**Six-wheeled sidewalk delivery robot**

**Who needs it**
Food-delivery operators lose money on short city trips made by riders and vans. They want an electric robot that carries an order along the pavement by itself and lets the customer collect it.

**Cargo**
- 20 kg and 60 litres under the closed lid
- Six flat pizza boxes, 400 x 400 x 45 mm
- The lid locks, opens by itself within 2.5 s, and turns back if it touches a hand while closing

**Size and driving**
- At most 1,000 mm long, 760 mm wide, and 900 mm high without its flag
- Flag tip at least 1.0 m up, for drivers to see
- At most 80 kg empty
- 8 km/h; turns round on a pavement 1.2 m wide
- Laden, climbs a 1 in 12 ramp and stands there if power fails
- Every wheel keeps touching the ground with any one of them on a 20 mm raised slab
- Ground clearance at least 75 mm, laden and at rest

**Energy**
- 36 V; 8 hours at an average of 126 W
- One person swaps the battery with only a key, while the computer keeps running

**Must carry**
- Lidar, 90 mm across and 88 mm high, with a free view all round
- Sealed computer, 190 x 130 x 60 mm, 45 W
- One telephoto and five fisheye cameras, two radars, nine ultrasonic sensors

**Surroundings and safety**
- Rain and puddles, -10 to 40 °C
- An outside stop button that works without software
- Passers-by can read simple signs from it, day and night

**Making and cost**
- 100 robots a year
- Build cost at most €9,000
- We build small electric vehicles. No single tool may cost over €25,000, and two fitters assemble each robot.

---

**What the pavement asks of the wheels**

I aim at 70 kg empty, so the laden robot is 90 kg, or 883 N. The cargo lies over the rear four wheels. I therefore take 350 N on each rear pair and about 90 N on each front wheel, to be confirmed on scales. A 1 in 12 ramp pulls back with 883 / 12, about 74 N.

**Turning round in 1.2 m**

Steered front wheels lose. With 550 mm between the outer axles and 30 degrees of lock, the robot turns about a point 550 / tan 30 = 950 mm to its side and needs over 2 m. Driving the two sides at different speeds turns it on the spot, in a circle of about 1.0 m.

The price is scrubbing. At a friction of 0.8, the front and rear axles resist with (180 + 350) x 0.8 x 0.275 = 117 N m. Across the 620 mm track that is 63 N a wheel, or 6.5 N m on a 104 mm radius.

Geared motors in the hull would need a chain out to every sprung wheel, through a wall that must stay dry. I choose gearless hub motors of 7 N m rated and 16 N m peak. At 204 rpm the 208 mm tyre runs at 8 km/h. A spring-applied 2 N m brake in each hub shuts when its supply fails, and six hold 6 x 2 / 0.104 = 115 N.

Each wheel runs on two 6203 bearings 43 mm apart. A skidding rear wheel puts 140 N x 104 mm on them, about 340 N each. With the load on the wheel one bears about 430 N, small against a static rating of some 4,700 N.

**Keeping six wheels down**

Six separate springs would share badly: 20 mm on a spring of 26 N/mm adds up to 520 N, which the neighbouring wheels lose. So the middle and rear wheels of each side share a rocking bogie. A 20 mm slab tilts it about 4 degrees of the 20 it has. Each front wheel has its own spring, with 30 mm of bump and 27 mm of droop.

Each wheel hangs on a milled 6061 arm that forks round a 12 mm pin. The arm takes the tilting moment, so the leaf springs only bend. In front lie three leaves of 32 x 1.2 mm, about 5.4 N/mm at the wheel, and two short plates of the same strip, bonded under the saddle, fill the clamp above them; a bogie has three leaves of 2 mm, about 26 N/mm. Four front leaves of 1.5 mm, about 14 N/mm, would be too stiff: with one front wheel on a 20 mm slab the other would lose 20 / (2 / 14 + 2 / 52) = 110 N, and it bears 90. The price is a nose that dips more, up to the stops.

At full bump the front tip has moved 36 mm, 8 of them under the robot's own weight, and 1.5 x E x t x 36 / 109² gives about 1,100 MPa. A bogie's tip moves 23 mm, which gives about 1,200. That calls for hardened and tempered strip and positive stops. How many such bumps the strip survives has to be worked out.

Steel shafts of 42CrMo4 cross the hull. Load and skid together put 82 N m on a bogie's 20 mm journal, about 105 MPa.

**A frame that is also the dry box**

A welded tube frame would still need a sealed case for the electronics. I bend one pan, 390 mm wide, from 3 mm 5052 aluminium. End walls and a riveted deck, bedded in sealant, close it. It holds six wheel controllers, the power board, fuses, contactor and backup battery. Two bulkheads and a rim plate above the deck help it carry the shells.

The tub is 464 x 480 mm at its lip and 268 mm deep, with about 66 litres under the lid. It stands on the deck, so the cargo does not hang on its flange.

**A lid that opens, and a lidar that stays still**

A lidar on the lid would tip at every delivery. I put it on a fixed turret ahead of the lid, with its top at 786 mm. The lid's motor lies across the same turret, on the hinge axis.

The lid weighs about 4.2 kg with its centre 0.36 m from the hinge: 15 N m. The 400:1 gear motor gives 28 N m. Its own brake slips at 20 N m: it holds the lid, but gives way before the gears, lest a push or a tug break them and drop the lid on a hand. At the rear edge, 684 mm out, its torque is worth 41 N, so current control, a contact strip in the seal and a sensing strip on each side of the nose guard hands.

The lid's aluminium arms and ASA skins grow differently, by about 0.4 mm at an arm's end for 25 °C. A 1.5 mm elastic bond takes that up. A servo turns the latch claw, which bears on a pin of its own.

**Shells within the tool limit**

An injection mould for a shell of this size would pass €25,000. Nose, sides, tail, lid, tub and belly are therefore 3 mm ASA, formed over simple tools and routed. This asks for draft and generous radii: 3 degrees in the tub and 52 to 62 mm along the body's upper and lower edges.

Small covers and grilles are printed in PA12 powder, with no tool. Hard tools go only to pieces that number three or more a robot: pivot housings, arm covers, hub caps, tyres, and the motors' shells and covers. The frame is laser-cut and bent.

The face has two boards of 215 LEDs behind a grid, a diffusing film and a tinted window. Light strips and a lit flag show the robot from other sides.

**Energy and wiring**

Eight hours at 126 W is 1,008 Wh. A 36 V, 30 Ah pack holds 1,080 Wh and slides out at the rear behind a cam lock. A 65 Wh backup keeps the computer running meanwhile; at the full 126 W it would last half an hour.

The stop button opens the line that feeds the contactor's coil and the wheel brakes, and a second contact cuts the lid's supply. Each motor lead leaves the pan through a gland and plugs in at the axle's end. A bow of slack allows for rocking.

**Building and service**

The fitters fill the pan, fit the shafts and close it with the deck, to which bulkheads and rim plate are already riveted. Then come computer, mast and lidar, the shells with their sensors, the suspension and wheels, and last tub, turret, lid and battery. A wheel comes off with one clamp plate and its plug. Hatches under the tub open on to the boards. A pull in the battery bay frees the latch if the servo fails. Through the 35 mm between battery door and deck a thin hand could reach it, or tug its cable behind the door. So a printed guard, screwed under the deck, encloses both; it opens only downward, where the pack shuts it.

**Check against the brief**

- Payload, 20 kg: not shown yet. The tub rests on the deck, but its 3 mm floor and the 12 mm webs between the hatches must be calculated for a compact load. Volume: met, about 66 litres. Pizza boxes: met; the floor is 436 x 452 mm and the 270 mm stack ends about 50 mm below the lid.
- Length 885 mm over lens and stop button, width 683 mm over hub caps, height 786 mm: met. Flag tip 1,152 mm: met.
- Mass: about 70 kg by estimate; to be weighed.
- Speed 8 km/h: met at the motors' rated speed on 36 V; to be tested at the 30 V of a nearly empty pack. Turning circle about 1.0 m: met; the scrubbing torque is to be tested.
- Ramp: met; 404 N of rated thrust and 115 N of braking against 74 N.
- Raised slab: met by the sum, to be tested; the travel suffices, and with one front wheel raised the other loses 20 / (2 / 5.4 + 2 / 52) = 49 N of its 90. With 20 kg in the tub's rear half each front wheel bears 90 - 196 x 113 / (2 x 412) = 63 N, so 14 N remain. Clearance: met, 85 mm under the axle clamps' screws.
- 36 V: met. Eight hours: 8.6 h from a new pack's nominal capacity. Frost and age commonly take more than that 7 per cent, so it will then be missed; by how much is to be tested. A 35 Ah pack, 1,260 Wh, could lose a fifth and still last, but needs more room.
- Battery swap with a key, computer running: met; 5.7 kg slide out behind one lock, and the backup lasts half an hour.
- Sensors and computer: all carried. With the lid shut, the lidar's level view is free except for the flag's 8 mm rod; the open lid hides the rear while the robot stands. Does the buyer accept these gaps?
- Lid: 0.1 s for the latch and 1.8 s for 80 degrees, within 2.5 s, met; locking, met, as the release's guard leaves only 2.5 mm above the pack and 2 mm above the battery door; turning back at a touch, to be tested.
- Rain and temperature: to be tested.
- Stop button: met, as its own contacts break the line. At 452 mm one must stoop to it; the buyer has to say whether that will do.
- Signs: fitted; legibility in sunlight to be tested.
- Tool limit and cost: not costed; quotes must come before release. Formed shells, printed covers and a bent frame help with both. Two fitters: their hours per robot are still to be reckoned.

Weak spots: if power fails at full speed down a 1 in 12 ramp, the brakes need about 5 m to stop the laden robot. Downhill the controllers must therefore keep it to 4 km/h, from which it would stop in about 1.3 m; that limit isn't programmed yet. The fisheye cameras and radars are held by their bonds alone. They need brackets, or proof that the bonds outlast heat and rain. The open lid has no hard stop and relies on its motor: a push of about 30 N at its edge slips the brake and turns it on toward the lidar. A stop at 80 degrees is a need still missed. Inside the ears only about 30 mm of radius is free, where the motor's 28 N m press with some 930 N. How a stop for that load sits on the mast, and how the lid's arm gets past it in assembly, has to be worked out.

The model that follows has neither that stop nor the larger pack. I will not release it without the stop, the downhill limit and a larger pack, whose size waits for the frost test.

design.py (build123d, millimetres) builds the pieces and their assembly, and ends with product, the parts list, where each made piece names the folder of its shop programs. Part 1 of 5:

FILE: design.py
"""Six-wheeled sidewalk delivery robot. The face looks along -y, +x is its left, the origin lies on the ground between the middle wheels."""

from functools import cache
from math import cos, radians, sin, sqrt, tan

from build123d import *


WALL = 3
BODY_HALF, NOSE_HALF = 263, 257
NOSE_Y, NOSE_BULGE, NOSE_CORNER, NOSE_TAPER = -393, 1300, 80, 2.5
TAIL_Y, TAIL_BULGE, TAIL_CORNER, TAIL_SEAM_Y = 470, 800, 100, 425
STEP_Y, STEP_R = -114, 20  # where the cargo body rolls in to the nose
SHOULDER_R, TUCK_R, TUCK_Z = 62, 52, 192
SKIRT_Z, STRIP_Z, STRIP_H, LID_EDGE_Z, LID_Z = 211, 512, 12, 526, 605
HOOD_Y, HOOD_Z, HOOD_SLOPE, CROWN_SLOPE = -210, 592, 21, 3
SEAM = 1  # gap between panels
BOND = 0.15  # bond line
SCALLOP_Y, SCALLOP_Z, SCALLOP_DEPTH = (-78, 352), 281, 4  # recess low in each side
EASE = 25  # slope of the walls of pressed recesses
NOTCH_R = 37  # round each suspension housing
FACE_W, FACE_H, FACE_Z, FACE_R, FACE_SUNK = 412, 206, 391, 35, 2
LED_PITCH, LED_COLUMNS, LED_ROWS, LED_X, LED_Z, LED_CELL = 10, 16, 14, 14, 308, 8.4
LED_BOARD_Y = -370
FACE_CAMERA_Z, FACE_SONAR, CAMERA_BEZEL_D, CAMERA_BEZEL_H = 468, (172, 317), 28, 3.2
FILM_T, FILM_HALF, FILM_Z = 0.5, 171, (301, 445)  # diffuser between grid and window
FILM_R = NOSE_BULGE - FACE_SUNK - WALL - BOND
SIDE_WINDOW_Z, SIDE_CAMERA = 428, (-141, 495)
GRILLE_Y, GRILLE_Z, GRILLE_PITCH, GRILLE_HOLE = (-137, -324), (243, 274), 5, 3.4
GRILLE_BEVEL, BEVEL_SLOPE, FACE_BEVEL = 2.4, 30, 1.6  # sloping surrounds of the air inlets and the face
STRIP_W = 8
TAPE_W, TAPE_T = 4, 0.8  # foam tape lets each light strip move along the rim plate with heat

# Turret and lid hinge
HINGE_Y, HINGE_Z, BARREL_R, SEAM_SLOPE = -214, 618, 35, 28
BARREL_HALF, EAR_X, EAR_CAP_D, EAR_BEVEL = 110, 149, 52, 6
COWL_Y, COWL_HALF, NECK_Y = -336, 98, -326
COVER, DRAFT, GRILLE_T = 2.5, 0.75, 3.5  # wall of the small covers, and draft of the moulded ones
SHUT_OFF = 3  # lean of the windows' edges in moulded covers, where steel shuts on steel
NECK_NOTCH = ((22, 584, 12), (43, 609, 20), (43, 640))  # squares the front edge of the cowl's neck, under the hood
SEAT_Y, SEAT_Z, SEAT_SLOPE, SEAT_HALF = -160, 590, 6.5, 198  # flat that the ears stand on
LID_GAP_Y, LID_GAP_HALF = -176, 133
EAR_SCREW_X, EAR_SCREW_Y = 140.5, (-222, -192)  # with the lid open, an ear comes off to bare its hub
LIDAR_Y, LIDAR_D, LIDAR_Z, LIDAR_TOP, LIDAR_CAP = -276, 90, 698, 786, 11
HOOD_TOP, HOOD_CHIN, HEM_Z, HEM_BEVEL, COWL_BLEND, TELE_Z = 714, 690, 668, (6, 1.5), 16, 633
LIDAR_GAP, LIDAR_BASE_D, LIDAR_SEAL_T, LIDAR_SEAL_Z = 0.6, 84, 5, (4, 12)  # a collar in the hood squeezes the foam by over a quarter
TURRET_Y, TURRET_HALF = (-338, -212), (52, 64)

BEZEL_W, BEZEL_H, BEZEL_Y, THROAT_Y = 52, 82, -346, -325.5  # hood of the telephoto camera
CHEEK_X, CHEEK_R, MAST_T, MAST_Y, MAST_Z, MAST_FOOT = 90, 31, 4, -255, (400, 495), 122
MAST_BOLTS = [(s * 110, z) for s in (-1, 1) for z in (415, 480)]
BRACKET_W, BRACKET_FLANGE, BRACKET_Z, SHELF_W, BRACKET_Y = 90, 34, (457, 686), 64, -314
BRACKET_BOLTS = [(s * 25, z) for s in (-1, 1) for z in (468, 535)]
LIDAR_BOLTS = [(s * 22, y) for s in (-1, 1) for y in (-276, -303)]
COWL_LUG = (-188.5, 595)
LID_ARM_X, LID_ARM_T, LID_ARM_END = 120, 8, 330
ELASTIC_BOND, LAND_Y, LAND_L = 1.5, 120, 60  # polyurethane lets skin and liner move along an arm with heat; lands at its middle set the gap
HUB_D, HUB_FLANGE, HUB_PCD, HUB_T = 22, 44, 34, 4
GEAR_D, GEAR_L, CAN_D, CAN_L, ENCODER_L = 56, 73, 52, 80.5, 10  # 56 mm planetary gear motor; the can's last 16 mm are its brake
GEAR_SHAFT, GEAR_REACH, GEAR_BOSS, GEAR_PCD = 12, 32, 32, 44
KEY_W, KEY_L, KEY_TOP, KEYWAY_TOP = 4, 25, 7.5, 7.8  # DIN 6885, 4 x 4; heights from the axis
LID_OPEN = 80

# Cargo bay, 66 litres under the lid
TUB_HALF, TUB_Y, TUB_R, TUB_DRAFT, TUB_LIP = 232, (-95, 385), 45, 3, 19
TUB_BOLTS = [(s * x, y) for s in (-1, 1) for x, y in ((78, -54), (150, 320))]
LINER_TOP, LINER_INSET, LINER_DRAFT = 577, 9, 15
TUB_FLANGE_Z = STRIP_Z + 2.2  # clear of the rim plate even on the shallowest tub, so that the deck carries the cargo
SEAL_W, SEAL_H = 11, 12  # squeezed by about a quarter
CLAW_AT, CLAW_Y, CLAW_D, CLAW_T, CLAW_OPEN = (0, 460), 434.4, 36, 3, 45
STRIKER_Y, STRIKER_Z, STRIKER_EYE, STRIKER_T = (423, 449), 482, (489, 505), 3
STRIKER_RIVETS = [(12, 436), (30, 436)]
DOUBLER_HALF, DOUBLER_Y = 100, (400, 455)  # spreads the striker's pull over the liner
SERVO_L, SERVO_W, SERVO_AXIS, SERVO_HOLES = 40.4, 20, 10.1, (49.5, 10)  # standard servo
HORN_D, HORN_PCD, HORN_FACE = 25, 20, 16.4  # its 25T disc horn; two screw heads in it turn the claw
CLAW_PIN, CLAW_PLAY, RELEASE_EYE, RELEASE_AT, PULL_Y = 8, 0.3, (17, 14), (18, 433), 345
BRIDGE_H, BRIDGE_T, BRIDGE_BOLT = 15, 12, 47  # carries the claw's pin
LID_SENSOR_AT, LID_SENSOR_HOLE, SENSOR_GROMMET_D = (160, 419), (186, 419), 8
PINCH_X, PINCH_INSET, PINCH_PROUD = 155, (9, 13), 3  # sensing strips behind the seams that close like shears

# Flag
FLAG_Y, FLAG_Z, FLAG_BASE_D, FLAG_BASE_W, FLAG_LEAN = -36, 466, 56, 28, 2
FLAG_BOLT, FLAG_STUD = 14, 10
STUD_Z, STUD_COLLAR, COLLAR_PLAY = 12, 4, 0.2  # the collar that keeps the stud in its clamp, and its play all round
ROD_D, ROD_BORE, ROD_Z, FOOT_TOP = 8, 5, (66, 560), 124  # heights from the middle of the base
COIL_D, COIL_WIRE, COIL_TURNS, COIL_Z, FERRULE_D, FERRULE_TOP = 14, 3, 11, 31, 11, 92  # close-wound spring inside the rubber foot
BLADE_Z, BLADE_W, BLADE_T = (520, 688), 62, 13
BLADE_WALL, LAMP_D, LAMP_L = 1.2, 6, 80

# Wheels; z runs outward from the middle of the tyre
PITCH, TRACK, TYRE_D, TYRE_W = 275, 620, 208, 52
AXLE_Z = TYRE_D / 2
GROOVES, GROOVE_W, GROOVE_DEPTH = 16, 2, 1.2
RIM_D, RIM_W, FLANGE_D, FLANGE_T, TYRE_GRIP = 160, 42, 170, 4, 1  # the tyre is stretched over the rim, and squeezed by each flange, this much
CAP_D, CAP_Z, CAP_WALL, CAP_EYE, CAP_BEVEL = 107, 31.7, 2, 32, 4
COVER_PCD, COVER_SCREWS, COVER_RING_D, COVER_STEP = 146, 6, 157, 1.2
ROTOR_D, STATOR_D, STACK, SLOTS, POLES, AIR_GAP = 132, 118, 20, 27, 30, 0.6
BEARING_BORE, BEARING_D, BEARING_W, BEARING_RING = 17, 40, 12, 24.4  # 6203-2RS C3
BEARING_Z = (-27, 16)  # inner faces' side of each bearing
BEARING_SEAT, BEARING_JOURNAL, END_FLOAT = 39.98, 16.99, 0.2  # the turning outer rings are tight (N7), the standing inner rings slide (g6)
COMPOUND = 0.06  # play of the round seats that retaining compound fills
LIP_SEAL_D, LIP_SEAL_W, BOSS_D = 30, 7, 50
SPIGOT_Z, O_RING_Z, O_RING_D, O_RING_CORD = 15, 18, 128.8, 2
AXLE_D, AXLE_END, AXLE_STEP, AXLE_FLAT, AXLE_BORE = 16, -73, -38, 6.5, 7
SEAT_D, SEAT_FLAT, COLLAR_D = 22, 10, 24
OUTLET_W, OUTLET_Z = 6, (-3, 11)  # slot by which the motor's cores leave the axle in one easy bend
BRAKE_D, BRAKE_BORE, BRAKE_Z, BRAKE_PCD, DISC_D, DISC_Z = 62, 30, (-11.5, 5), 52, 46, (-9.5, -7)
BRAKE_HEX, BRAKE_DRIVER_D, BRAKE_DRIVER_T, BRAKE_DRIVER_PCD = 30, 58, 3, 48
LEAD_D, CORES_D = 6.5, 5  # 3 x 1 and 10 x 0.14 mm2, with and without their sheath
PLUG_X, PLUG_D, PLUG_BORE, PLUG_BOOT, PLUG_RISE = 226.4, 15.8, 12.8, 20, 71  # each wheel's connector

# Suspension; u runs from a pivot toward an axle
PIVOT_Y, PIVOT_Z = PITCH / 2, 192
HOUSING_R, HOUSING_X, HOUSING_GRIP = 33, (218, 268.5), 3.8
WINDOW_X, WINDOW_TOP, WINDOW_SILL = 265.7, 171, 41  # the sill lies square to the wall, so many degrees up the lobe
FLEX_U, FLEX_Z, LOBE_R = 26, 148, 32  # an arm swings about this point
ARM_X, ARM_END, ARM_LOW, ARM_KNEE, ARM_SCREW = (219, 274), 162.5, 88, (118, 160), (259, 112)
ARM_W, ARM_BACK, ARM_BELLY, THROAT_U, THROAT_Z = 32, 152.5, 139, 144.5, 130  # the swing arm, and the throat that its leaves reach into
ARM_RIB, RIB_DRAFT, COVER_CORNER = 1.8, 0.6, 1.5  # the rib in an arm cover, and the least radius between its walls
ARM_PIN, ARM_BUSH, ARM_BUSH_L, EYE_R, EYE_ROOM = 12, 14, 7, 12, 13
JAW_THREADS = (24, 20)  # depths for the axle's screws: into the throat, and blind
FORK_W, FORK_TOP, LUG_W = 20, 18, 17.8  # the arm's fork, and the saddle's lug between its bushes
SPUR_L, SPUR_LEAN, SPUR_PAD = 32, 10, 26  # the arm's spur meets a pad on the saddle at full bump
CUSHION, SLIPPER_U, INSIDE_R = (28, 14, 4), 131, 6.5  # pads for spur and leaf tip, and the milled inside corners
LEAF_X, LEAF_W, LEAF_Z, LEAF_STACK, LEAF_KNEE, LEAF_R, LEAF_FALL, LEAF_END = 247, 32, 129, 6, 24, 8, 4, 139
FRONT_LEAVES, BOGIE_LEAVES = 3, 3  # hardened and tempered strip; 5.4 N/mm at a front wheel, 26 on a bogie; they only bend, to 1200 MPa at the stops
FRONT_STRIPS = 5  # in the front stack; those above the leaves are short packings
FRONT_SET, BOGIE_SET = 4.2, 2.5  # degrees that the free leaves hang lower than laden ones
CLAMP_L, CLAMP_W, CLAMP_T, AXLE_CLAMP_T, CLAMP_PITCH = 44, 28, 5, 8, 28
SADDLE_X, FRONT_SADDLE_W, SADDLE_HEEL, SADDLE_PCD, SADDLE_SUNK = (230.6, 260.6), 36, 20, 42, 8.5
JOURNAL_D, BUSH_D, BUSH_L, BUSH_FLANGE = 20, 23, 16.5, 30
SHAFT_BAR, SHAFT_SEAT, SHAFT_END, CLIP_X, SHIM_T = 26, 25, 265.6, 262.8, 0.5
MOUNT_D, MOUNT_X, MOUNT_PCD, MOUNT_SUNK = 59, 229, 45, 7
BOGIE_ROCK, FRONT_FLEX, BOGIE_FLEX = 20, 15, 10  # degrees each way
BUFFER_D, BUFFER_H, BUFFER_STUD, POST_D = 20, 15, 10, 16
BOGIE_STOP = (236, 121, 201.6)  # x, u and z of the face of a buffer that ends the rocking

# Frame
SHEET = 3
PAN_HALF, PAN_Z, PAN_R, PAN_Y, FLANGE_Y, FLANGE_HALF = 195, 108, 5, (-170, 330), (-275, 345), (238, 253)
DECK_Z = 243
RIM_TOP = STRIP_Z - TAPE_T
FLOOR_Z, DECK_TOP, RIM_Z = PAN_Z + SHEET, DECK_Z + SHEET, RIM_TOP - SHEET
FRONT_WALL_Y, REAR_WALL_Y, WALL_FLANGE, FRONT_WALL_HALF, REAR_WALL_HALF = -121, 415, 28, 232, 140
FRONT_RIVETS = [(x, -139) for x in (-175, -60, 60, 175)]
REAR_RIVETS = [(x, 433) for x in (-125, -60, 60, 125)]
PAD_L, PAD_D, PAD_H, PAD_HOLE, RIM_PAD_D = 36, 32, 16, 18, 20  # blocks bonded into the shells
NOSE_PAD_D, NOSE_PAD_HOLE = 40, 30  # sets their screws clear of the nose's lower lip
PAD_Y, SKIRT_SPACER = (-50, 291), 30  # the heads of the side panels' screws show under the skirt
NOSE_PAD_X, NOSE_PAD_Z, TAIL_PAD_X, STAY_Z = 110, 370, 165, 325
FRONT_GLAND, BOGIE_GLAND, GLAND_D = (13, 150), (32, 160), 16  # u and z where the motor leads enter the pan
SEAM_RIVETS = [(s * 222, y) for s in (-1, 1) for y in (-255, -180, -95, 60, 115, 175)]  # draw the deck onto its sealant
PAN_DRAINS, VENT_AT, BREATHER_D = [(s * 174, y) for s in (-1, 1) for y in (-128, 150)], (-100, 210), 10
DECK_GROMMETS, WALL_GROMMETS = [(-140, -170), (140, -170), (135, -318)], [(-212, 300), (212, 300)]
HATCHES, HATCH_Y = [(-136, 104), (0, 144), (136, 104)], (-55, 186)  # middle and width of the service openings under the tub, over every board in the pan
DAM_Y, DAM_LEAN, DAM_FLANGE, DAM_LIP, DAM_RIVET_U, DAM_RIVETS = -163, 13, 24, 13, 16, (45, 108)  # end walls of the pan

# Belly and battery drawer
BELLY_Z, BELLY_TOP, BELLY_HALF, BELLY_Y, BELLY_DRAFT = PAN_Z - WALL, 214, 209, (-366, 392), 3
BELLY_RAMP_Y, BELLY_RAMP, BELLY_EDGE = -208, 27, 14
BELLY_BOLTS = [(s * 79, y) for s in (-1, 1) for y in (-130, 75, 345)]
BELLY_DRAINS = [(s * x, y) for s in (-1, 1) for x, y in ((60, -178), (172, 350))]
RAMP_SENSOR_Y, RAMP_SONAR_X = -295, 110
PACK_HALF, PACK_Y, PACK_Z, RUNNER_Z, RUNNER_W = 110, (204, 384), (119, 199), (121, 127), 6
RAIL_Y, RAIL_W, RAIL_H, RAIL_HOLE_X, RAIL_HOLES = (209, 325), 20, 23, 123.5, (227, 307)
DOOR_HALF, DOOR_Z, DOOR_T, DOOR_BREAK, LOCK_AT = 158, (124, 208), 4, 0.5, (143, 150)
DOOR_BOLTS = [(s * 90, z) for s in (-1, 1) for z in (138, 184)]
KEEPER_Y, KEEPER_Z = 373, 132
GUARD_HALF, GUARD_Y, GUARD_Z = 32.5, (277, 382, 441), (201.5, 210)  # round the latch's release, just clear of the pack's top and of the door's
GUARD_SCREWS = [(RELEASE_AT[0] + s * 26, y) for s in (-1, 1) for y in (384, 408)]  # their heads lie behind the tub
SOCKET_X, SOCKET_Y, SOCKET_Z = 60, 196, 160

# Electrics
BOARD_T, STANDOFF = 1.6, 8
DRIVER_SIZE, DRIVER_AT = (64, 96), [(133.5, -15), (133.5, 55), (110, 137.5)]  # they lie across the pan
POWER_SIZE, POWER_AT = (140, 90), (0, 25)
POWER_PAD_AT = (25, 4)  # a thermal pad leads the heat of converters and diodes into the pan
BODY_BOARD_SIZE, BODY_BOARD_AT = (80, 100), (178, 420)
DRIVER_PLUGS = {"supply": (-22, 30), "motor": (-22, 0), "bus": (-22, -28)}
POWER_PLUGS = {"pack": (58, 22), "backup": (58, -18), "body": (20, -35), "computer": (-58, -22), "coil": (-58, 22), "stop": (-58, -2), "brakes": (-58, 10), "switch": (44.5, 3)}
BODY_PLUGS = {"lid": (-30, -30), "supply": (-30, -10), "bus": (-30, 10), "face": (-30, 30), "latch": (30, -30), "sonar": (30, -10), "strips": (30, 10), "flag": (30, 30),
              "stop": (10, -40), "edges": (16, -25), "shut": (21, 42)}
LED_PLUG = (70, 296)
BOARD_EDGE = 4  # from a board's edge to its holes
LED_BOARD_HOLES = [(30, 296), (110, 296), (30, 450), (150, 450)]
BACKUP_SIZE, BACKUP_Y, STRAP_T, STRAP_W, STRAP_STUD = (90, 40, 70), -46, 1.5, 25, 59
CONTACTOR_AT, FUSE_AT, BUSBAR_AT, FOOT_STUD = (0, 170), (0, 116), (0, 86), 30
COMPUTER_AT, COMPUTER_SIZE, COMPUTER_FEET = (0, -255), (190, 130, 60), (210, 90)
SPEAKER_AT, ANTENNA_AT, INERTIAL_AT, RADAR_AT = (-185, -222), (150, -290), (0, -168), (-230, 365)
SPEAKER_SCREW, INERTIAL_SCREW, SOCKET_SCREW, TELE_SCREW = 36, 24, 28, 10  # from the middle of each
ANTENNA_H = 16  # it is stuck under the plastic hood, with open sky above it
CAMERA_D, CAMERA_NECK, SONAR_D, SONAR_L, SONAR_BOSS = 16, 6.5, 19, 20, 17
STOP_CUP_D, STOP_CUP_Y, STOP_AT, KEY_AT = 76, 449, (-100, 452), (100, 452)  # the stop button's 40 mm head stands 20 mm out of the tail
TAIL_CAMERA_Z, TAIL_SONAR_Z, TAIL_SONAR_X, CORNER_SONAR = 455, 285, 140, 36

SUB, COMMON = Mode.SUBTRACT, Mode.INTERSECT
UP = (Align.CENTER, Align.CENTER, Align.MIN)
DOWN = (Align.CENTER, Align.CENTER, Align.MAX)
SIDES = (-1, 1)  # right, left


def slope(degrees):
    return tan(radians(degrees))


def at_x(x):
    """Sketch plane with y across and z up; it extrudes toward +x."""
    return Plane.YZ.offset(x)


def at_y(y):
    """Sketch plane with x across and z up; it extrudes toward -y."""
    return Plane.XZ.offset(-y)


def at_z(z):
    return Plane.XY.offset(z)


def outline(*corners):
    """A closed shape through corners (u, v) or (u, v, radius)."""
    if sum(a[0] * b[1] - a[1] * b[0] for a, b in zip(corners, corners[1:] + corners[:1])) < 0:
        corners = corners[::-1]
    with BuildSketch() as shape:
        Polygon(*[c[:2] for c in corners], align=None)
        for c in corners:
            if len(c) > 2:
                fillet(shape.vertices().sort_by_distance((c[0], c[1], 0))[0], c[2])
    return shape.sketch


def both_sides(*corners):
    """Corners of one half, followed by their mirror images."""
    return (*corners, *[(-c[0], *c[1:]) for c in corners[::-1]])


def rounded(width, height, radius):
    return outline(*both_sides((width / 2, -height / 2, radius), (width / 2, height / 2, radius)))


def span(x, y, z):
    """A block between limits."""
    return Solid.make_box(abs(x[1] - x[0]), abs(y[1] - y[0]), abs(z[1] - z[0]), Plane((min(x), min(y), min(z))))


def creases(part, where):
    """The sharp edges of a part whose middles pass the test."""
    found, faces_of = [], {}
    for face in part.faces():
        for edge in face.edges():
            faces_of.setdefault(edge, []).append(face)
    for edge, pair in faces_of.items():
        middle = edge.position_at(0.5)
        if len(pair) == 2 and where(middle) and pair[0].normal_at(middle).get_angle(pair[1].normal_at(middle)) > 5:
            found.append(edge)
    return found


def rims(part, diameter):
    return [e for e in part.edges().filter_by(GeomType.CIRCLE) if abs(e.radius - diameter / 2) < 0.01]


def mirrored(part):
    with BuildPart() as other:
        add(part)
        mirror(about=Plane.YZ, mode=Mode.REPLACE)
    return other.part


def seam_y(z, gap=0.0):
    """The slanted seam between lid and nose touches the front of the hinge barrel."""
    return HINGE_Y - (BARREL_R + gap) / cos(radians(SEAM_SLOPE)) + (HINGE_Z - z) * slope(SEAM_SLOPE)


def nose_x(y):
    return NOSE_HALF + (y - STEP_Y) * slope(NOSE_TAPER)


def hood_z(y):
    return HOOD_Z + (y - HOOD_Y) * slope(HOOD_SLOPE)


def arc_y(x, apex, radius):
    """On the bulge of nose or tail."""
    return apex - (radius - sqrt(radius**2 - x**2)) * (1 if apex > 0 else -1)


# ---------------------------------------------------------------- skin


@cache
def nose_plan(inset=0):
    with BuildSketch() as plan:
        add(outline(*both_sides((nose_x(-450) - inset, -450), (nose_x(-60) - inset, -60))))
        with Locations((0, NOSE_Y + NOSE_BULGE)):
            Circle(NOSE_BULGE - inset, mode=COMMON)
        fillet([v for v in plan.vertices() if v.Y < -300 and abs(v.X) > 100], NOSE_CORNER - inset)
    return plan.sketch


@cache
def nose_hull(inset=0):
    with BuildPart() as hull:
        extrude(Pos(0, 0, 150) * nose_plan(inset), 500)
        with BuildSketch(Plane.YZ):
            add(outline((-500, TUCK_Z + 10), (0, TUCK_Z - 12), (0, HOOD_Z - HOOD_Y * slope(CROWN_SLOPE)), (HOOD_Y, HOOD_Z, 250), (-500, hood_z(-500))))
            if inset:
                offset(amount=-inset)
        extrude(amount=400, both=True, mode=COMMON)
        fillet(creases(hull.part, lambda p: p.Z > 450 and p.Y < -61), SHOULDER_R - inset)
        fillet(creases(hull.part, lambda p: p.Z < 250 and p.Y < -61), TUCK_R - inset)
    return hull.part


@cache
def cargo_plan(inset=0, front=STEP_Y - 6):
    with BuildSketch() as plan:
        with Locations((0, front)):
            Rectangle(2 * (BODY_HALF - inset), 700, align=(Align.CENTER, Align.MIN))
        with Locations((0, TAIL_Y - TAIL_BULGE)):
            Circle(TAIL_BULGE - inset, mode=COMMON)
        fillet([v for v in plan.vertices() if v.Y > 300 and abs(v.X) > 100], TAIL_CORNER - inset)
    return plan.sketch


@cache
def cargo_hull(inset=0):
    with BuildPart() as hull:
        extrude(Pos(0, 0, 150) * cargo_plan(inset, STEP_Y - 6 + inset), 500)
        with BuildSketch(Plane.YZ):
            add(outline((-200, TUCK_Z), (280, TUCK_Z, 900), (520, TUCK_Z + 18), (520, LID_Z), (-200, LID_Z)))
            if inset:
                offset(amount=-inset)
        extrude(amount=400, both=True, mode=COMMON)
        fillet(creases(hull.part, lambda p: p.Z > 550 and p.Y > 0), SHOULDER_R - inset)
        fillet(creases(hull.part, lambda p: p.Z < 250 and p.Y > 0), TUCK_R - inset)
        fillet(hull.faces().sort_by(Axis.Y)[0].edges(), STEP_R - inset)
    return hull.part


def recess(plane, floor, inset):
    """A shallow pressed recess with its floor on the plane, as seen inset behind the skin."""
    with BuildPart() as dish:
        with BuildSketch(plane.offset(-inset)):
            add(floor)
            if inset:
                offset(amount=inset * slope(EASE / 2))
        extrude(amount=12 + inset, taper=EASE - 90)
    return dish.part


@cache
def side_hull(inset=0):
    run = SCALLOP_DEPTH / slope(EASE)
    (front, rear), top = SCALLOP_Y, SCALLOP_Z - run
    with BuildPart() as hull:
        add(cargo_hull(inset))
        add(recess(at_x(BODY_HALF - SCALLOP_DEPTH), outline((front + run, 120, 14), (rear - run, 120, 14), (rear - run, top, 14), (front + run, top, 14)), inset), mode=SUB)
    return hull.part


SEAT = Plane((0, SEAT_Y, SEAT_Z), x_dir=(1, 0, 0), z_dir=(0, -slope(SEAT_SLOPE), 1))
SEAM_PLANE = Plane((0, seam_y(HINGE_Z), HINGE_Z), x_dir=(1, 0, 0), z_dir=(0, -slope(SEAM_SLOPE), 1))  # looks up along the seam


@cache
def lid_hull(inset=0):
    with BuildPart() as hull:
        add(nose_hull(inset))
        add(recess(SEAT, outline(*both_sides((SEAT_HALF, -150, 14), (SEAT_HALF, 0, 14))), inset), mode=SUB)
        add(cargo_hull(inset))
    return hull.part


def face_outline(grow=0.0):
    with BuildSketch() as face:
        with Locations((0, FACE_Z)):
            RectangleRounded(FACE_W + 2 * grow, FACE_H + 2 * grow, FACE_R + grow)
    return face.sketch


def grille_outline(grow=0.0):
    (rear, front), (low, high) = GRILLE_Y, GRILLE_Z
    return outline((rear + grow, high + grow, 4 + grow), (front + 9 - grow, high + grow, 14 + grow), (front - grow, low - grow, 5 + grow), (rear + grow, low - grow, 13 + grow))


def lid_opening():
    """What is cut from the nose for the side windows and the lid, seen from the side."""
    return outline((-40, SIDE_WINDOW_Z), (seam_y(SIDE_WINDOW_Z, SEAM), SIDE_WINDOW_Z, 16), (seam_y(660, SEAM), 660), (-40, 660))


def cowl_outline(grow=0.0):
    """The turret's footing, seen along the seam."""
    depth = (seam_y(hood_z(COWL_Y)) - COWL_Y) * cos(radians(SEAM_SLOPE))
    return outline(*both_sides((COWL_HALF + grow, -depth - grow, 26 + grow), (BARREL_HALF + grow, 0), (BARREL_HALF + grow, 120)))


def notch_outline(y):
    """Round over a suspension housing, running out at 45 degrees."""
    reach = NOTCH_R * sqrt(2) + 20
    return outline((y - reach, PIVOT_Z - 20), (y + reach, PIVOT_Z - 20), (y, PIVOT_Z - 20 + reach, NOTCH_R))


def grille_surround():
    middle = sum(GRILLE_Y) / 2
    flank = Plane((nose_x(middle) - GRILLE_BEVEL, middle, 0), x_dir=(slope(NOSE_TAPER), 1, 0), z_dir=(1, -slope(NOSE_TAPER), 0))
    with BuildPart() as bevel:
        extrude(flank.offset(-slope(BEVEL_SLOPE)) * Pos(-middle, 0) * grille_outline(-1), WALL + 1, taper=BEVEL_SLOPE - 90)
    return bevel.part


def face_edge(nose):
    """The outer edge of the opening for the face."""
    skin = nose_hull().shell()
    return creases(nose, lambda p: p.Y < -300 and abs(p.Z - FACE_Z) < FACE_H / 2 + 1 and skin.distance_to(p) < 0.1)


def make_nose():
    with BuildPart() as nose:
        add(nose_hull())
        add(nose_hull(WALL), mode=SUB)
        add(span((-300, 300), (-450, STEP_Y - SEAM), (SKIRT_Z, 700)), mode=COMMON)
        extrude(at_y(-300) * face_outline(), 150, mode=SUB)
        chamfer(face_edge(nose.part), FACE_BEVEL)
        for shape in (lid_opening(), grille_outline(), notch_outline(-PIVOT_Y)):
            extrude(Plane.YZ * shape, 300, both=True, mode=SUB)
        extrude(SEAM_PLANE * cowl_outline(SEAM), -90, mode=SUB)
        add([grille_surround(), mirrored(grille_surround())], mode=SUB)
    return nose.part


@cache
def side_panel():
    with BuildPart() as panel:
        add(side_hull())
        add(side_hull(WALL), mode=SUB)
        add(span((200, 300), (STEP_Y, TAIL_SEAM_Y), (SKIRT_Z, STRIP_Z - BOND)), mode=COMMON)
        for y in (-PIVOT_Y, PIVOT_Y):
            extrude(Plane.YZ * notch_outline(y), 300, mode=SUB)
    return panel.part


def lid_flank():
    return outline((seam_y(LID_EDGE_Z), LID_EDGE_Z, 8), (500, LID_EDGE_Z), (500, 650), (seam_y(650), 650))


def lid_gap():
    return outline(*both_sides((LID_GAP_HALF, -300), (LID_GAP_HALF, LID_GAP_Y, 6)))


def ear_screws(*sides):
    """Places on the seat; z looks up."""
    return [SEAT.location * Pos(side * EAR_SCREW_X, y - SEAT_Y) for side in sides for y in EAR_SCREW_Y]


def lid_holes():
    return [(place, 3.4) for place in ear_screws(*SIDES)]


def make_lid_skin():
    with BuildPart() as lid:
        add(lid_hull())
        add(lid_hull(WALL), mode=SUB)
        extrude(Plane.YZ * lid_flank(), 300, both=True, mode=COMMON)
        extrude(at_z(550) * lid_gap(), 100, mode=SUB)
    return drilled(lid.part, lid_holes())


def ear_outline(inset=0.0):
    """Round over the hinge, with one flank in the seam and one splayed to the rear."""
    r, splay = BARREL_R - inset, 14
    front = (HINGE_Y - r * cos(radians(SEAM_SLOPE)), HINGE_Z - r * sin(radians(SEAM_SLOPE)))
    rear = (HINGE_Y + r * cos(radians(splay)), HINGE_Z + r * sin(radians(splay)))
    with BuildSketch() as ear:
        with BuildLine():
            ThreePointArc(front, (HINGE_Y, HINGE_Z + r), rear)
            Polyline(rear, (rear[0] + (rear[1] - 570) * slope(splay), 570), (seam_y(570, -inset), 570), front)
        make_face()
    return ear.sketch


@cache
def make_left_ear():
    inner = BARREL_HALF + SEAM
    with BuildPart() as ear:
        extrude(at_x(inner) * ear_outline(), EAR_X - inner, dir=(1, 0, 0))
        chamfer([e for e in ear.faces().sort_by(Axis.X)[-1].edges() if e.center().Z > 571], EAR_BEVEL)
        extrude(at_x(inner) * ear_outline(COVER), EAR_X - inner - EAR_BEVEL - 1, dir=(1, 0, 0), mode=SUB)
        with Locations(at_x(EAR_X).location * Pos(HINGE_Y, HINGE_Z)):
            CounterBoreHole(EAR_CAP_D / 2 - 3, EAR_CAP_D / 2 + 1.5, 2, EAR_BEVEL + 2)
        with Locations(*ear_screws(1)):
            Box(9, 9, 8.5, align=UP)
            Cylinder(1.15, 7.3, align=UP, mode=SUB)
        split(bisect_by=SEAT.offset(BOND))
    return ear.part


def make_right_ear():
    return mirrored(make_left_ear())


def make_ear_cap():
    with BuildPart() as cap:
        Cylinder(EAR_CAP_D / 2, 4, align=UP)
        chamfer(cap.edges().sort_by(Axis.Z)[-1], 1.5)
        Cylinder(EAR_CAP_D / 2 - 3.2, 2.5, align=DOWN)
        with Locations((0, 0, 1.5)):
            Cylinder(EAR_CAP_D / 2 - 5.2, 5, align=DOWN, mode=SUB)
        with Locations((0, 0, 4)), PolarLocations(15, 3, 30):
            Hole(1, 1)
    return cap.part


def turret_plan(inset=0.0, front=None):
    (chin, rear), (narrow, wide) = TURRET_Y, TURRET_HALF
    y = front + inset if front else chin + inset
    return outline(*both_sides((narrow + (wide - narrow) * (y - inset - chin) / (rear - chin) - inset, y, 42 - inset), (wide - inset, rear - inset, 28 - inset)))


def hood_hem(rise=0.0):
    """All that lies above the lidar hood's lower edge, seen from the side."""
    return outline((-370, 563 + rise), (-323 - rise / 2, 571 + rise, 22), (-293 - rise / 2, 634 + rise, 60), (-238, HEM_Z + rise, 40), (-190, HEM_Z + rise), (-190, 730), (-370, 730))


def barrel_outline(inset=0.0):
    r, sunk = BARREL_R - inset, inset / cos(radians(HOOD_SLOPE))
    with BuildSketch() as barrel:
        with Locations((HINGE_Y, HINGE_Z)):
            Circle(r)
        add(outline((HINGE_Y - r, HINGE_Z), (HINGE_Y + r, HINGE_Z), (HINGE_Y + r, 500), (-360, 500), (-360, hood_z(-360) - sunk), (HINGE_Y - r, hood_z(HINGE_Y - r) - sunk, COWL_BLEND + 2 + inset)))
    return barrel.sketch


@cache
def cowl_hull(inset=0.0):
    neck = COVER + BOND
    with BuildPart() as hull:
        extrude(Plane.YZ * barrel_outline(inset), BARREL_HALF + 10, both=True)
        extrude(at_z(525) * turret_plan(neck + inset, NECK_Y - neck), 165)
        fillet(creases(hull.part, lambda p: abs(p.X) < 70 and 540 < p.Z < 670 and p.Y > -345), COWL_BLEND + inset)
    return hull.part


def make_turret_cowl():
    lug_y, lug_z = COWL_LUG
    with BuildPart() as cowl:
        add(cowl_hull())
        add(cowl_hull(COVER), mode=SUB)
        extrude(SEAM_PLANE.offset(-120) * cowl_outline(), 260, mode=COMMON)
        extrude(Plane.YZ * hood_hem(9), 80, both=True, mode=SUB)
        extrude(at_y(LIDAR_Y) * outline(*both_sides(*NECK_NOTCH)), 60, mode=SUB)
        add(span((-200, 200), (-400, -100), (400, 541)), mode=SUB)
        add(span((-200, 200), (HINGE_Y, -100), (400, lug_z - 7)), mode=SUB)
        for side in SIDES:  # lugs for the screws into the mast
            with BuildSketch(at_x(side * (CHEEK_X + 2.1))):
                add(outline((lug_y - 5, lug_z - 7, 3), (HINGE_Y + BARREL_R - 1, lug_z - 7), (HINGE_Y + BARREL_R - 1, lug_z + 16), (lug_y - 5, lug_z + 5, 3)))
                with Locations(COWL_LUG):
                    Circle(2.25, mode=SUB)
            extrude(amount=2, both=True)
    return cowl.part


def hood_plan(inset, share):
    """Part of the way from the turret's plan to the round crown under the lidar."""
    (chin, rear), (narrow, wide), crown = TURRET_Y, TURRET_HALF, LIDAR_D / 2 + 4
    mix = lambda a, b: a + (b - a) * share
    return outline(*both_sides((mix(narrow, crown) - inset, mix(chin, LIDAR_Y - crown) + inset, mix(42, crown - 1) - inset), (mix(wide, crown) - inset, mix(rear, LIDAR_Y + crown) - inset, mix(28, crown - 1) - inset)))


@cache
def hood_hull(inset=0.0):
    with BuildPart() as hull:
        extrude(at_z(550) * hood_plan(inset, 0), HOOD_CHIN - 550)
        loft([at_z(HOOD_CHIN) * hood_plan(inset, 0), at_z(HOOD_TOP - inset) * hood_plan(inset, 1)])
    return hull.part


def make_lidar_hood():
    mouth, collar = (BEZEL_W - 11, BEZEL_H - 11), HOOD_TOP - LIDAR_Z - LIDAR_SEAL_Z[0] + 2
    with BuildPart() as hood:
        add(hood_hull())
        add(hood_hull(COVER), mode=SUB)
        extrude(Plane.YZ * hood_hem(), 80, both=True, mode=COMMON)
        chamfer(creases(hood.part, lambda p: p.Z < HEM_Z + 1 and hood_hull().shell().distance_to(p) < 0.1), *HEM_BEVEL)
        with Locations((0, LIDAR_Y, HOOD_TOP)):
            Cylinder(LIDAR_D / 2 + LIDAR_GAP + 2, collar, align=DOWN)
            Hole(LIDAR_D / 2 + LIDAR_GAP, collar)
        chamfer(min(rims(hood, LIDAR_D + 2 * LIDAR_GAP), key=lambda e: e.center().Z), 1.2)
        with BuildSketch(at_y(THROAT_Y + COVER)):  # the camera's hood
            with Locations((0, TELE_Z)):
                RectangleRounded(BEZEL_W, BEZEL_H, 14)
        extrude(amount=THROAT_Y + COVER - BEZEL_Y)
        fillet(hood.faces().sort_by(Axis.Y)[0].edges(), 2.5)
        loft([at_y(BEZEL_Y) * Pos(0, TELE_Z) * rounded(*mouth, 9), at_y(THROAT_Y) * Pos(0, TELE_Z) * rounded(17, 19, 8)], mode=SUB)
        with Locations(at_y(THROAT_Y).location * Pos(0, TELE_Z)):
            Hole(7.5, 5)
    return hood.part


def face_holes():
    x, z = FACE_SONAR
    return [(-x, z, 43), (x, z, 43), (0, FACE_CAMERA_Z, CAMERA_D + 0.4)]


def make_face_window():
    with BuildPart() as window:
        add(nose_hull(FACE_SUNK))
        add(nose_hull(FACE_SUNK + WALL), mode=SUB)
        with BuildSketch(at_y(-300)):
            add(face_outline(-SEAM))
            for x, z, d in face_holes():
                with Locations((x, z)):
                    Circle(d / 2, mode=SUB)
        extrude(amount=150, mode=COMMON)
    return window.part


def led_cells():
    """The cells of the left LED panel; its lower outer corner makes room for a sensor."""
    return [(LED_X + i * LED_PITCH, LED_Z + j * LED_PITCH) for i in range(LED_COLUMNS) for j in range(LED_ROWS) if i < 13 or j > i - 12]


@cache
def make_left_led_grid():
    """Half of the grid behind the tinted window; it is painted outside only, so that white cells lead the light to the diffuser. Split to fit the printer"""
    behind = FACE_SUNK + WALL + BOND
    with BuildPart() as grid:
        add(nose_hull(WALL + BOND))
        add(nose_hull(behind + COVER), mode=SUB)
        add(nose_hull(behind) & span((0, 173), (-400, LED_BOARD_Y), (290, 456)))
        extrude(at_y(-300) * (face_outline(9) & outline((BOND / 2, 200), (300, 200), (300, 600), (BOND / 2, 600))), 150, mode=COMMON)
        add(extrude(at_y(-300) * face_outline(-BOND), 150, mode=Mode.PRIVATE) - nose_hull(behind), mode=SUB)  # rebate for the window
        add(extrude(at_y(-300) * film_outline(0.5), 150, mode=Mode.PRIVATE) - nose_hull(behind + FILM_T), mode=SUB)
        with Locations(at_y(LED_BOARD_Y).location * Pos(*FACE_SONAR)):
            Cylinder(21, 11, align=UP)
            with Locations((0, 0, 11)):
                Cone(21, 13, SONAR_BOSS - 11, align=UP)
        with BuildSketch(at_y(-350)):
            with Locations(*[c for c in led_cells()]):
                Rectangle(LED_CELL, LED_CELL)
            with Locations(FACE_SONAR):
                Circle(23, mode=SUB)
                Circle(SONAR_D / 2 + BOND)
            with Locations((0, FACE_CAMERA_Z)):
                RectangleRounded(23, 23, 3)
        extrude(amount=60, mode=SUB)
        with Locations(*[Plane((x, LED_BOARD_Y, z), z_dir=(0, 1, 0)) for x, z in LED_BOARD_HOLES]):
            Hole(1.15, 8.6)
    return grid.part


def make_right_led_grid():
    return mirrored(make_left_led_grid())


def film_outline(grow=0.0):
    """Covers all cells, and steps in round the sonars."""
    half, low, high, step = FILM_HALF + grow, FILM_Z[0] - grow, FILM_Z[1] + grow, 22.5 - grow
    x, z = FACE_SONAR[0] - step, FACE_SONAR[1] + step
    return outline(*both_sides((x, low, 2), (x, z, step - 3), (half, z), (half, high, 2)))


def make_diffuser():
    """Smoked opal film; each cell lights a square of it that shows from every side."""
    with BuildPart() as film:
        with BuildSketch(at_z(FILM_Z[0])):
            with Locations((0, NOSE_Y + NOSE_BULGE)):
                Circle(FILM_R)
                Circle(FILM_R - FILM_T, mode=SUB)
        extrude(amount=FILM_Z[1] - FILM_Z[0])
        extrude(at_y(-300) * film_outline(), 150, mode=COMMON)
    return film.part


def make_camera_bezel():
    bore, r = CAMERA_D / 2 + BOND, CAMERA_BEZEL_D / 2
    return turned((bore, 0), (r, 0), (r, 0.8), (bore + 1.6, CAMERA_BEZEL_H), (bore, CAMERA_BEZEL_H))


def nose_side(side, y, z, inset=0.0):
    """On the flank of the nose, looking out."""
    return Plane((side * (nose_x(y) - inset), y, z), x_dir=(0, 0, 1), z_dir=(side, -slope(NOSE_TAPER), 0)).location


@cache
def make_left_side_window():
    top, rear = LID_EDGE_Z - 2, STEP_Y - 2 * SEAM
    pane = lambda grow: outline((rear, SIDE_WINDOW_Z - grow, 2), (seam_y(SIDE_WINDOW_Z - grow, SEAM + grow), SIDE_WINDOW_Z - grow, 16 + grow), (seam_y(top, SEAM + grow), top, 2), (rear, top, 2))
    with BuildPart() as window:
        extrude(at_x(240) * pane(9), 30, dir=(1, 0, 0))
        add(nose_hull(WALL + BOND), mode=COMMON)
        add(extrude(at_x(240) * pane(-0.7), 30, dir=(1, 0, 0), mode=Mode.PRIVATE) & nose_hull(0.5))
        add(nose_hull(WALL + COVER), mode=SUB)
        with Locations(nose_side(1, *SIDE_CAMERA)):
            Cone(CAMERA_D / 2 + 5, CAMERA_D / 2 + 2, 2)
            Hole(CAMERA_D / 2 + BOND, 10)
    return window.part


def make_right_side_window():
    return mirrored(make_left_side_window())


@cache
def make_left_grille():
    (rear, front), (low, high) = GRILLE_Y, GRILLE_Z
    with BuildPart() as grille:
        add(nose_hull(WALL + BOND))
        add(nose_hull(WALL + BOND + GRILLE_T), mode=SUB)
        with BuildSketch(at_x(200)):
            add(grille_outline(6))
            with Locations(((rear + front) / 2, (low + high) / 2)):
                with GridLocations(GRILLE_PITCH, GRILLE_PITCH, int((rear - front) / GRILLE_PITCH), int((high - low) / GRILLE_PITCH)):
                    Rectangle(GRILLE_HOLE, GRILLE_HOLE, mode=SUB)
        extrude(amount=80, mode=COMMON)
    return grille.part


def make_right_grille():
    return mirrored(make_left_grille())


def on_tail(x, z, inset=0.0):
    """On the rear panel, looking out."""
    r = TAIL_BULGE - inset
    return Plane((x, TAIL_Y - TAIL_BULGE + sqrt(r * r - x * x), z), x_dir=(0, 0, 1), z_dir=(x, sqrt(r * r - x * x), 0)).location


def on_tail_corner(side):
    x = BODY_HALF - TAIL_CORNER
    y = TAIL_Y - TAIL_BULGE + sqrt((TAIL_BULGE - TAIL_CORNER) ** 2 - x * x)
    out = Vector(side * cos(radians(CORNER_SONAR)), sin(radians(CORNER_SONAR)), 0)
    return Plane(Vector(side * x, y, TAIL_SONAR_Z + 15) + out * TAIL_CORNER, x_dir=(0, 0, 1), z_dir=out).location


def side_holes(side):
    """Places and diameters of the drilled holes."""
    flag = [(Plane((-BODY_HALF, FLAG_Y + y, FLAG_Z), z_dir=(-1, 0, 0)).location, d) for y, d in ((-FLAG_BOLT, 5.5), (0, 6), (FLAG_BOLT, 5.5))]
    return [(on_tail_corner(side), SONAR_D + 0.4)] + flag * (side < 0)


def tail_holes():
    return [(on_tail(0, TAIL_CAMERA_Z), CAMERA_D + 0.4), (on_tail(*KEY_AT), 22.5)] + [(on_tail(x, TAIL_SONAR_Z), SONAR_D + 0.4) for x in (-TAIL_SONAR_X, 0, TAIL_SONAR_X)]


def drilled(part, holes):
    with BuildPart() as piece:
        add(part)
        for place, d in holes:
            with Locations(place):
                Cylinder(d / 2, 14, mode=SUB)
    return piece.part


def make_left_side_panel():
    return drilled(side_panel(), side_holes(1))


def make_right_side_panel():
    return drilled(mirrored(side_panel()), side_holes(-1))


def make_rear_panel():
    with BuildPart() as panel:
        add(cargo_hull())
        add(cargo_hull(WALL), mode=SUB)
        add(span((-300, 300), (TAIL_SEAM_Y + SEAM, 500), (SKIRT_Z + 6, STRIP_Z - BOND)), mode=COMMON)
        extrude(stop_opening(), -60, mode=SUB)
    return drilled(panel.part, tail_holes())


def stop_opening(grow=0.0, y=STOP_CUP_Y):
    with BuildSketch(at_y(y)) as opening:
        with Locations(STOP_AT):
            Circle(STOP_CUP_D / 2 + grow)
    return opening.sketch


def make_stop_cup():
    with BuildPart() as cup:
        extrude(stop_opening(10), -60)
        add(cargo_hull(WALL + BOND + COVER), mode=SUB)
        extrude(stop_opening(COVER, STOP_CUP_Y - WALL), -60)
        add(cargo_hull(WALL + BOND), mode=COMMON)
        extrude(stop_opening(), -60, mode=SUB)
        with Locations(at_y(STOP_CUP_Y).location * Pos(*STOP_AT)):
            Cylinder(11.2, 4 * WALL, mode=SUB)  # for a 22 mm button
    return cup.part


def strip_outline(outer, inner, front):
    with BuildSketch() as strip:
        add(cargo_plan(outer))
        add(cargo_plan(inner), mode=SUB)
        add(outline((SEAM / 2, front), (BODY_HALF - 5, front), (BODY_HALF + 7, front + 24), (BODY_HALF + 7, 500), (SEAM / 2, 500)), mode=COMMON)
    return strip.sketch


def make_light_strip():
    with BuildPart() as strip:
        extrude(strip_outline(0, STRIP_W, STEP_Y), STRIP_H / 2, both=True)
    return strip.part


def tub_plan(grow=0.0):
    front, rear = TUB_Y
    return outline(*both_sides((TUB_HALF + grow, front - grow, TUB_R + grow), (TUB_HALF + grow, rear + grow, TUB_R + grow)))


@cache
def tub_hull(grow=0):
    """The room in the tub with the space above its flange; grown by the wall it is the outside."""
    lip = TUB_FLANGE_Z + WALL - grow
    with BuildPart() as hull:
        extrude(at_z(lip) * tub_plan(grow - grow * slope(TUB_DRAFT)), lip - DECK_TOP - WALL + grow, dir=(0, 0, -1), taper=TUB_DRAFT)
        fillet(hull.faces().sort_by(Axis.Z)[0].edges(), 16 + grow)
        add(span((-300, 300), (-170, 460), (lip, lip + 20 + grow)))
        fillet(creases(hull.part, lambda p: abs(p.Z - lip) < 0.1 and abs(p.X) < 270 and -150 < p.Y < 440), 6 - grow)
    return hull.part


def make_tub():
    with BuildPart() as tub:
        add(tub_hull(WALL))
        add(tub_hull(), mode=SUB)
        extrude(at_z(200) * tub_plan(TUB_LIP), 330, mode=COMMON)
        with Locations(*[(x, y, DECK_TOP + WALL) for x, y in TUB_BOLTS]):
            Hole(3, 5)
    return tub.part


@cache
def liner_hull(grow=0):
    """The room under the liner; grown by the wall it is the upper side."""
    lip = LID_EDGE_Z + grow
    with BuildPart() as hull:
        extrude(at_z(lip) * tub_plan(grow * (1 / cos(radians(LINER_DRAFT)) - slope(LINER_DRAFT)) - LINER_INSET), LINER_TOP - WALL - LID_EDGE_Z, taper=LINER_DRAFT)
        fillet(hull.faces().sort_by(Axis.Z)[-1].edges(), 12 + grow)
        add(span((-300, 300), (-170, 520), (LID_EDGE_Z - 20, lip)))
        fillet(creases(hull.part, lambda p: abs(p.Z - lip) < 0.1 and abs(p.X) < 270 and -150 < p.Y < 440), 8 - grow)
    return hull.part


def liner_outline():
    """It seats against the skin's tail, with a bond line along each side."""
    half = BODY_HALF - WALL
    return Pos(0, BOND) * cargo_plan(WALL + BOND) & outline(*both_sides((half - 8, STEP_Y + 1), (half + 2, STEP_Y + 26), (half + 2, 500)))

def make_lid_liner():
    with BuildPart() as liner:
        add(liner_hull(WALL))
        add(liner_hull(), mode=SUB)
        extrude(at_z(510) * liner_outline(), 100, mode=COMMON)
        with Locations(*[(x, y, LID_EDGE_Z + WALL) for x, y in STRIKER_RIVETS]):
            Hole(2.1, 5)
    return liner.part


def make_lid_core():
    inner, outer = LID_ARM_X - 1, LID_ARM_X + LID_ARM_T + 1
    with BuildPart() as core:
        extrude(outline(*both_sides((inner, -55), (inner, LID_ARM_END + 2), (outer, LID_ARM_END + 2), (outer, -55), (190, -55, 10), (190, 350, 20))), LID_Z - WALL - LINER_TOP)
    return core.part


def belly_plan(inset=0.0):
    front, rear = BELLY_Y
    return outline(*both_sides((BELLY_HALF - inset, front + inset, 130 - inset), (BELLY_HALF - inset, rear - inset, 48 - inset)))


@cache
def belly_hull(inset=0):
    above = 20
    with BuildPart() as hull:
        extrude(at_z(BELLY_TOP + above) * belly_plan(inset - above * slope(BELLY_DRAFT)), 150, dir=(0, 0, -1), taper=BELLY_DRAFT)
        with BuildSketch(Plane.YZ):
            add(outline((-420, BELLY_Z + (BELLY_RAMP_Y + 420) * slope(BELLY_RAMP)), (BELLY_RAMP_Y, BELLY_Z, 150), (450, BELLY_Z), (450, 300), (-420, 300)))
            if inset:
                offset(amount=-inset)
        extrude(amount=300, both=True, mode=COMMON)
        fillet(creases(hull.part, lambda p: p.Z < BELLY_TOP), BELLY_EDGE - inset)
    return hull.part


def on_ramp(x):
    return Plane((x, RAMP_SENSOR_Y, BELLY_Z + (BELLY_RAMP_Y - RAMP_SENSOR_Y) * slope(BELLY_RAMP)), x_dir=(1, 0, 0), z_dir=(0, -slope(BELLY_RAMP), -1)).location


def belly_holes():
    sensors = [(on_ramp(0), CAMERA_D + 0.4)] + [(on_ramp(side * RAMP_SONAR_X), SONAR_D + 0.4) for side in SIDES]
    return sensors + [(Plane((x, y, BELLY_Z), z_dir=(0, 0, -1)).location, d) for d, places in ((6.5, BELLY_BOLTS), (8, BELLY_DRAINS), (BREATHER_D + 6, PAN_DRAINS)) for x, y in places]


def mount_slot(y):
    """It widens behind the housing, for the motor leads."""
    half, (u, z), low = MOUNT_D / 2 + 3, BOGIE_GLAND, FRONT_GLAND[1] - 12
    return Pos(y, 0) * outline(*both_sides((u + 12, low, 10), (u + 12, z + 8, 10), (half, PIVOT_Z, 10), (half, 250)))


def drawer_slot():
    return outline(*both_sides((DOOR_HALF + 2, PACK_Z[0] - 2, 4), (DOOR_HALF + 2, 250)))


def make_belly():
    with BuildPart() as belly:
        add(belly_hull())
        add(belly_hull(WALL), mode=SUB)
        split(bisect_by=at_z(BELLY_TOP), keep=Keep.BOTTOM)
        for y in (-PIVOT_Y, PIVOT_Y):
            extrude(Plane.YZ * mount_slot(y), 300, both=True, mode=SUB)
        extrude(at_y(450) * drawer_slot(), 100, mode=SUB)
    return drilled(belly.part, belly_holes())


# ---------------------------------------------------------------- flag; it stands on z, with the body toward +x


def flag_disc(outer):
    """One half of the round base, which clamp the foot's stud between them."""
    side, half = -1 if outer else 1, FLAG_BASE_W / 2
    with BuildPart() as disc:
        with BuildSketch(at_x(side * BOND)):
            Circle(FLAG_BASE_D / 2)
        extrude(amount=side * (half - BOND))
        chamfer(disc.edges().filter_by(GeomType.CIRCLE).sort_by(Axis.X)[-1 if outer else 0], 0.5)
        if outer:
            fillet(disc.edges().filter_by(GeomType.CIRCLE).sort_by(Axis.X)[0], 3)
        with Locations(Rot(-FLAG_LEAN, 0, 0)):
            with Locations((0, 0, STUD_Z - COLLAR_PLAY)):
                Cylinder(FLAG_STUD / 2, 30, align=UP, mode=SUB)
                Cylinder(FLAG_STUD / 2 + 2 + COLLAR_PLAY, STUD_COLLAR + 2 * COLLAR_PLAY, align=UP, mode=SUB)  # for the stud's collar
            Cylinder(2.5, 20, align=UP, mode=SUB)
        with Locations(*[Plane((0, y, 0), z_dir=(-side, 0, 0)) for y in (-FLAG_BOLT, FLAG_BOLT)]):
            Cylinder(3 if outer else 2.75, 11 if outer else half, align=DOWN, mode=SUB)
        if not outer:
            Cylinder(3, 2 * half, rotation=(0, 90, 0), mode=SUB)  # for the lamp's wire
    return disc.part


def make_flag_base():
    return flag_disc(False)


def make_flag_clamp():
    return flag_disc(True)


def blade_hull(inset=0.0):
    (foot, top), lead = BLADE_Z, -BLADE_T / 2
    with BuildPart() as hull:
        with BuildSketch(Plane.YZ):
            add(outline((lead, foot), (9, foot), (lead + BLADE_W, foot + 56, 20), (lead + BLADE_W, top, 10), (22, top, 18), (lead, top - 36, 30)))
            if inset:
                offset(amount=-inset)
        extrude(amount=BLADE_T / 2 - inset, both=True)
        fillet(creases(hull.part, lambda p: abs(p.X) > 1 and p.Z > foot + inset + 1), 4 - inset)
    return hull.part


def make_flag_blade():
    """A thin, dyed shell that glows round its lamp; the powder leaves by the socket and the drain."""
    foot, socket = BLADE_Z[0], ROD_Z[1] - BLADE_Z[0]
    with BuildPart() as blade:
        add(blade_hull())
        add(blade_hull(BLADE_WALL), mode=SUB)
        add(span((-BLADE_T, BLADE_T), (-BLADE_T, BLADE_T / 2), (foot, ROD_Z[1] - 8)) & blade_hull())
        with Locations((0, 0, foot)):
            Cylinder(ROD_D / 2 + 0.1, socket, align=UP, mode=SUB)
            with Locations((0, BLADE_T / 2 + 2.5)):
                Cylinder(2, socket, align=UP, mode=SUB)
    return blade.part


# ---------------------------------------------------------------- wheels


def turned(*corners):
    """A solid of revolution about z through corners (radius, z)."""
    with BuildPart() as part:
        revolve(Plane.XZ * outline(*corners), Axis.Z)
    return part.part


def tyre_section(sunk=0.0):
    crown, half, bead, lip = TYRE_D / 2 - sunk, TYRE_W / 2 - sunk, RIM_W / 2 + TYRE_GRIP, FLANGE_D / 2 + 0.3
    with BuildSketch(Plane.XZ) as section:
        with BuildLine():
            Polyline((lip + 1, -half + 1), (lip, -bead), (RIM_D / 2 - TYRE_GRIP, -bead), (RIM_D / 2 - TYRE_GRIP, bead), (lip, bead), (lip + 1, half - 1))
            for side in SIDES:
                ThreePointArc((lip + 1, side * (half - 1)), (crown - 11, side * (half - 0.6)), (crown - 4.5, side * (half - 7)))
            ThreePointArc((crown - 4.5, 7 - half), (crown, 0), (crown - 4.5, half - 7))
        make_face()
    return section.sketch


@cache
def make_tyre():
    """Solid rubber, with swept grooves that alternate from side to side and notched shoulders."""
    with BuildPart() as cutters:
        for side in SIDES:
            with BuildSketch(at_x(TYRE_D / 2 - 14)):
                SlotArc(Edge.make_three_point_arc((22, side * 2.5), (4, side * 7.5), (-11, side * 18.5)), GROOVE_W)
            groove = extrude(amount=16, mode=Mode.PRIVATE)
            notch = span((TYRE_D / 2 - 14, TYRE_D), (-1.4, 1.4), (side * 17, side * 30))
            with PolarLocations(0, GROOVES, side * 90 / GROOVES):
                add(groove)
            with PolarLocations(0, 3 * GROOVES, side * 90 / GROOVES + 4):
                add(notch)
    with BuildPart() as tyre:
        revolve(tyre_section(), Axis.Z)
        add(cutters.part - revolve(tyre_section(GROOVE_DEPTH), Axis.Z, mode=Mode.PRIVATE), mode=SUB)
    return tyre.part


def shell_profile():
    rim, half, bore, seat, seal, low = RIM_D / 2, RIM_W / 2, ROTOR_D / 2, BEARING_SEAT / 2, LIP_SEAL_D / 2, BEARING_Z[0]
    back, end, face, boss = -half - FLANGE_T, low - LIP_SEAL_W - 0.5, low + BEARING_W, BRAKE_DRIVER_D / 2
    return [(seal + 0.4, end), (BOSS_D / 2 - 2, end), (boss, back + 3, 3), (63, back + 3), (66, back + 1), (73, back + 1), (75, back), (FLANGE_D / 2 - 0.8, back), (FLANGE_D / 2, back + 0.8),
            (FLANGE_D / 2, -half), (rim, -half), (rim, half - 1), (rim - 1, half), (bore + 0.6, half), (bore, half - 1.5), (bore, -STACK / 2), (bore - 3, -STACK / 2), (bore - 5, face - 2, 3),
            (boss + 2, face - 2, 3), (boss, face), (seat + 0.5, face), (seat, face - 0.5), (seat, low), (seal, low), (seal, end + 1)]


def make_motor_shell():
    with BuildPart() as shell:
        add(turned(*shell_profile()))
        with Locations((0, 0, RIM_W / 2)), PolarLocations(COVER_PCD / 2, COVER_SCREWS):
            Hole(2, 11)
        with Locations((0, 0, BEARING_Z[0] + BEARING_W)), PolarLocations(BRAKE_DRIVER_PCD / 2, 3, 30):
            Hole(1.5, 7.5)
    return shell.part


def make_brake_driver():
    """Turns the brake's disc by its hexagon, and keeps the inner bearing in the shell."""
    with BuildPart() as driver:
        with BuildSketch():
            Circle(BRAKE_DRIVER_D / 2)
            RegularPolygon(BRAKE_HEX / 2 + 0.15, 6, major_radius=False, mode=SUB)
        extrude(amount=BRAKE_DRIVER_T)
        with Locations((0, 0, BRAKE_DRIVER_T)), PolarLocations(BRAKE_DRIVER_PCD / 2, 3, 30):
            CounterSinkHole(1.7, 3.36, BRAKE_DRIVER_T, 90)
    return driver.part


def cover_profile():
    half, spigot, seat, low = RIM_W / 2, ROTOR_D / 2 - 0.03, BEARING_SEAT / 2, BEARING_Z[1]
    face, top, boss, groove = half + FLANGE_T, CAP_Z - CAP_WALL, CAP_D / 2 - CAP_WALL - CAP_BEVEL + 1.5, O_RING_D / 2
    ring_r, edge = COVER_RING_D / 2, face - COVER_STEP
    return [(15, top), (boss - 1, top), (boss, face), (ring_r, face), (ring_r + COVER_STEP, edge), (FLANGE_D / 2 - 0.5, edge), (FLANGE_D / 2, edge - 0.5), (FLANGE_D / 2, half), (spigot, half),
            (spigot, O_RING_Z + 1.35), (groove, O_RING_Z + 1.35), (groove, O_RING_Z - 1.35), (spigot, O_RING_Z - 1.35), (spigot, SPIGOT_Z + 0.6), (spigot - 0.6, SPIGOT_Z),
            (spigot - 5, SPIGOT_Z), (spigot - 6, half - 0.5, 2), (boss - 3, half - 0.5, 2), (boss - 5, face - 0.5, 2), (BOSS_D / 2 + 3, face - 0.5, 2), (BOSS_D / 2 + 2, low + 4), (BOSS_D / 2, low + 4), (BOSS_D / 2, low),
            (seat + 0.5, low), (seat, low + 0.5), (seat, low + BEARING_W + END_FLOAT), (15, low + BEARING_W + END_FLOAT)]


def make_motor_cover():
    with BuildPart() as cover:
        add(turned(*cover_profile()))
        with Locations((0, 0, RIM_W / 2 + FLANGE_T)), PolarLocations(COVER_PCD / 2, COVER_SCREWS):
            CounterSinkHole(2.25, 4.5, 6, 90)
    return cover.part


def cap_profile():
    r, rim, under = CAP_D / 2, RIM_W / 2 + FLANGE_T + BOND, CAP_Z - CAP_WALL
    return [(0, CAP_Z - 0.5), (CAP_EYE / 2 - 1, CAP_Z - 0.5), (CAP_EYE / 2, CAP_Z), (r - CAP_BEVEL, CAP_Z, 1.5), (r, rim), (r - CAP_WALL, rim), (r - CAP_BEVEL - 0.8, under, 0.8), (0, under)]


def make_hub_cap():
    return turned(*cap_profile())
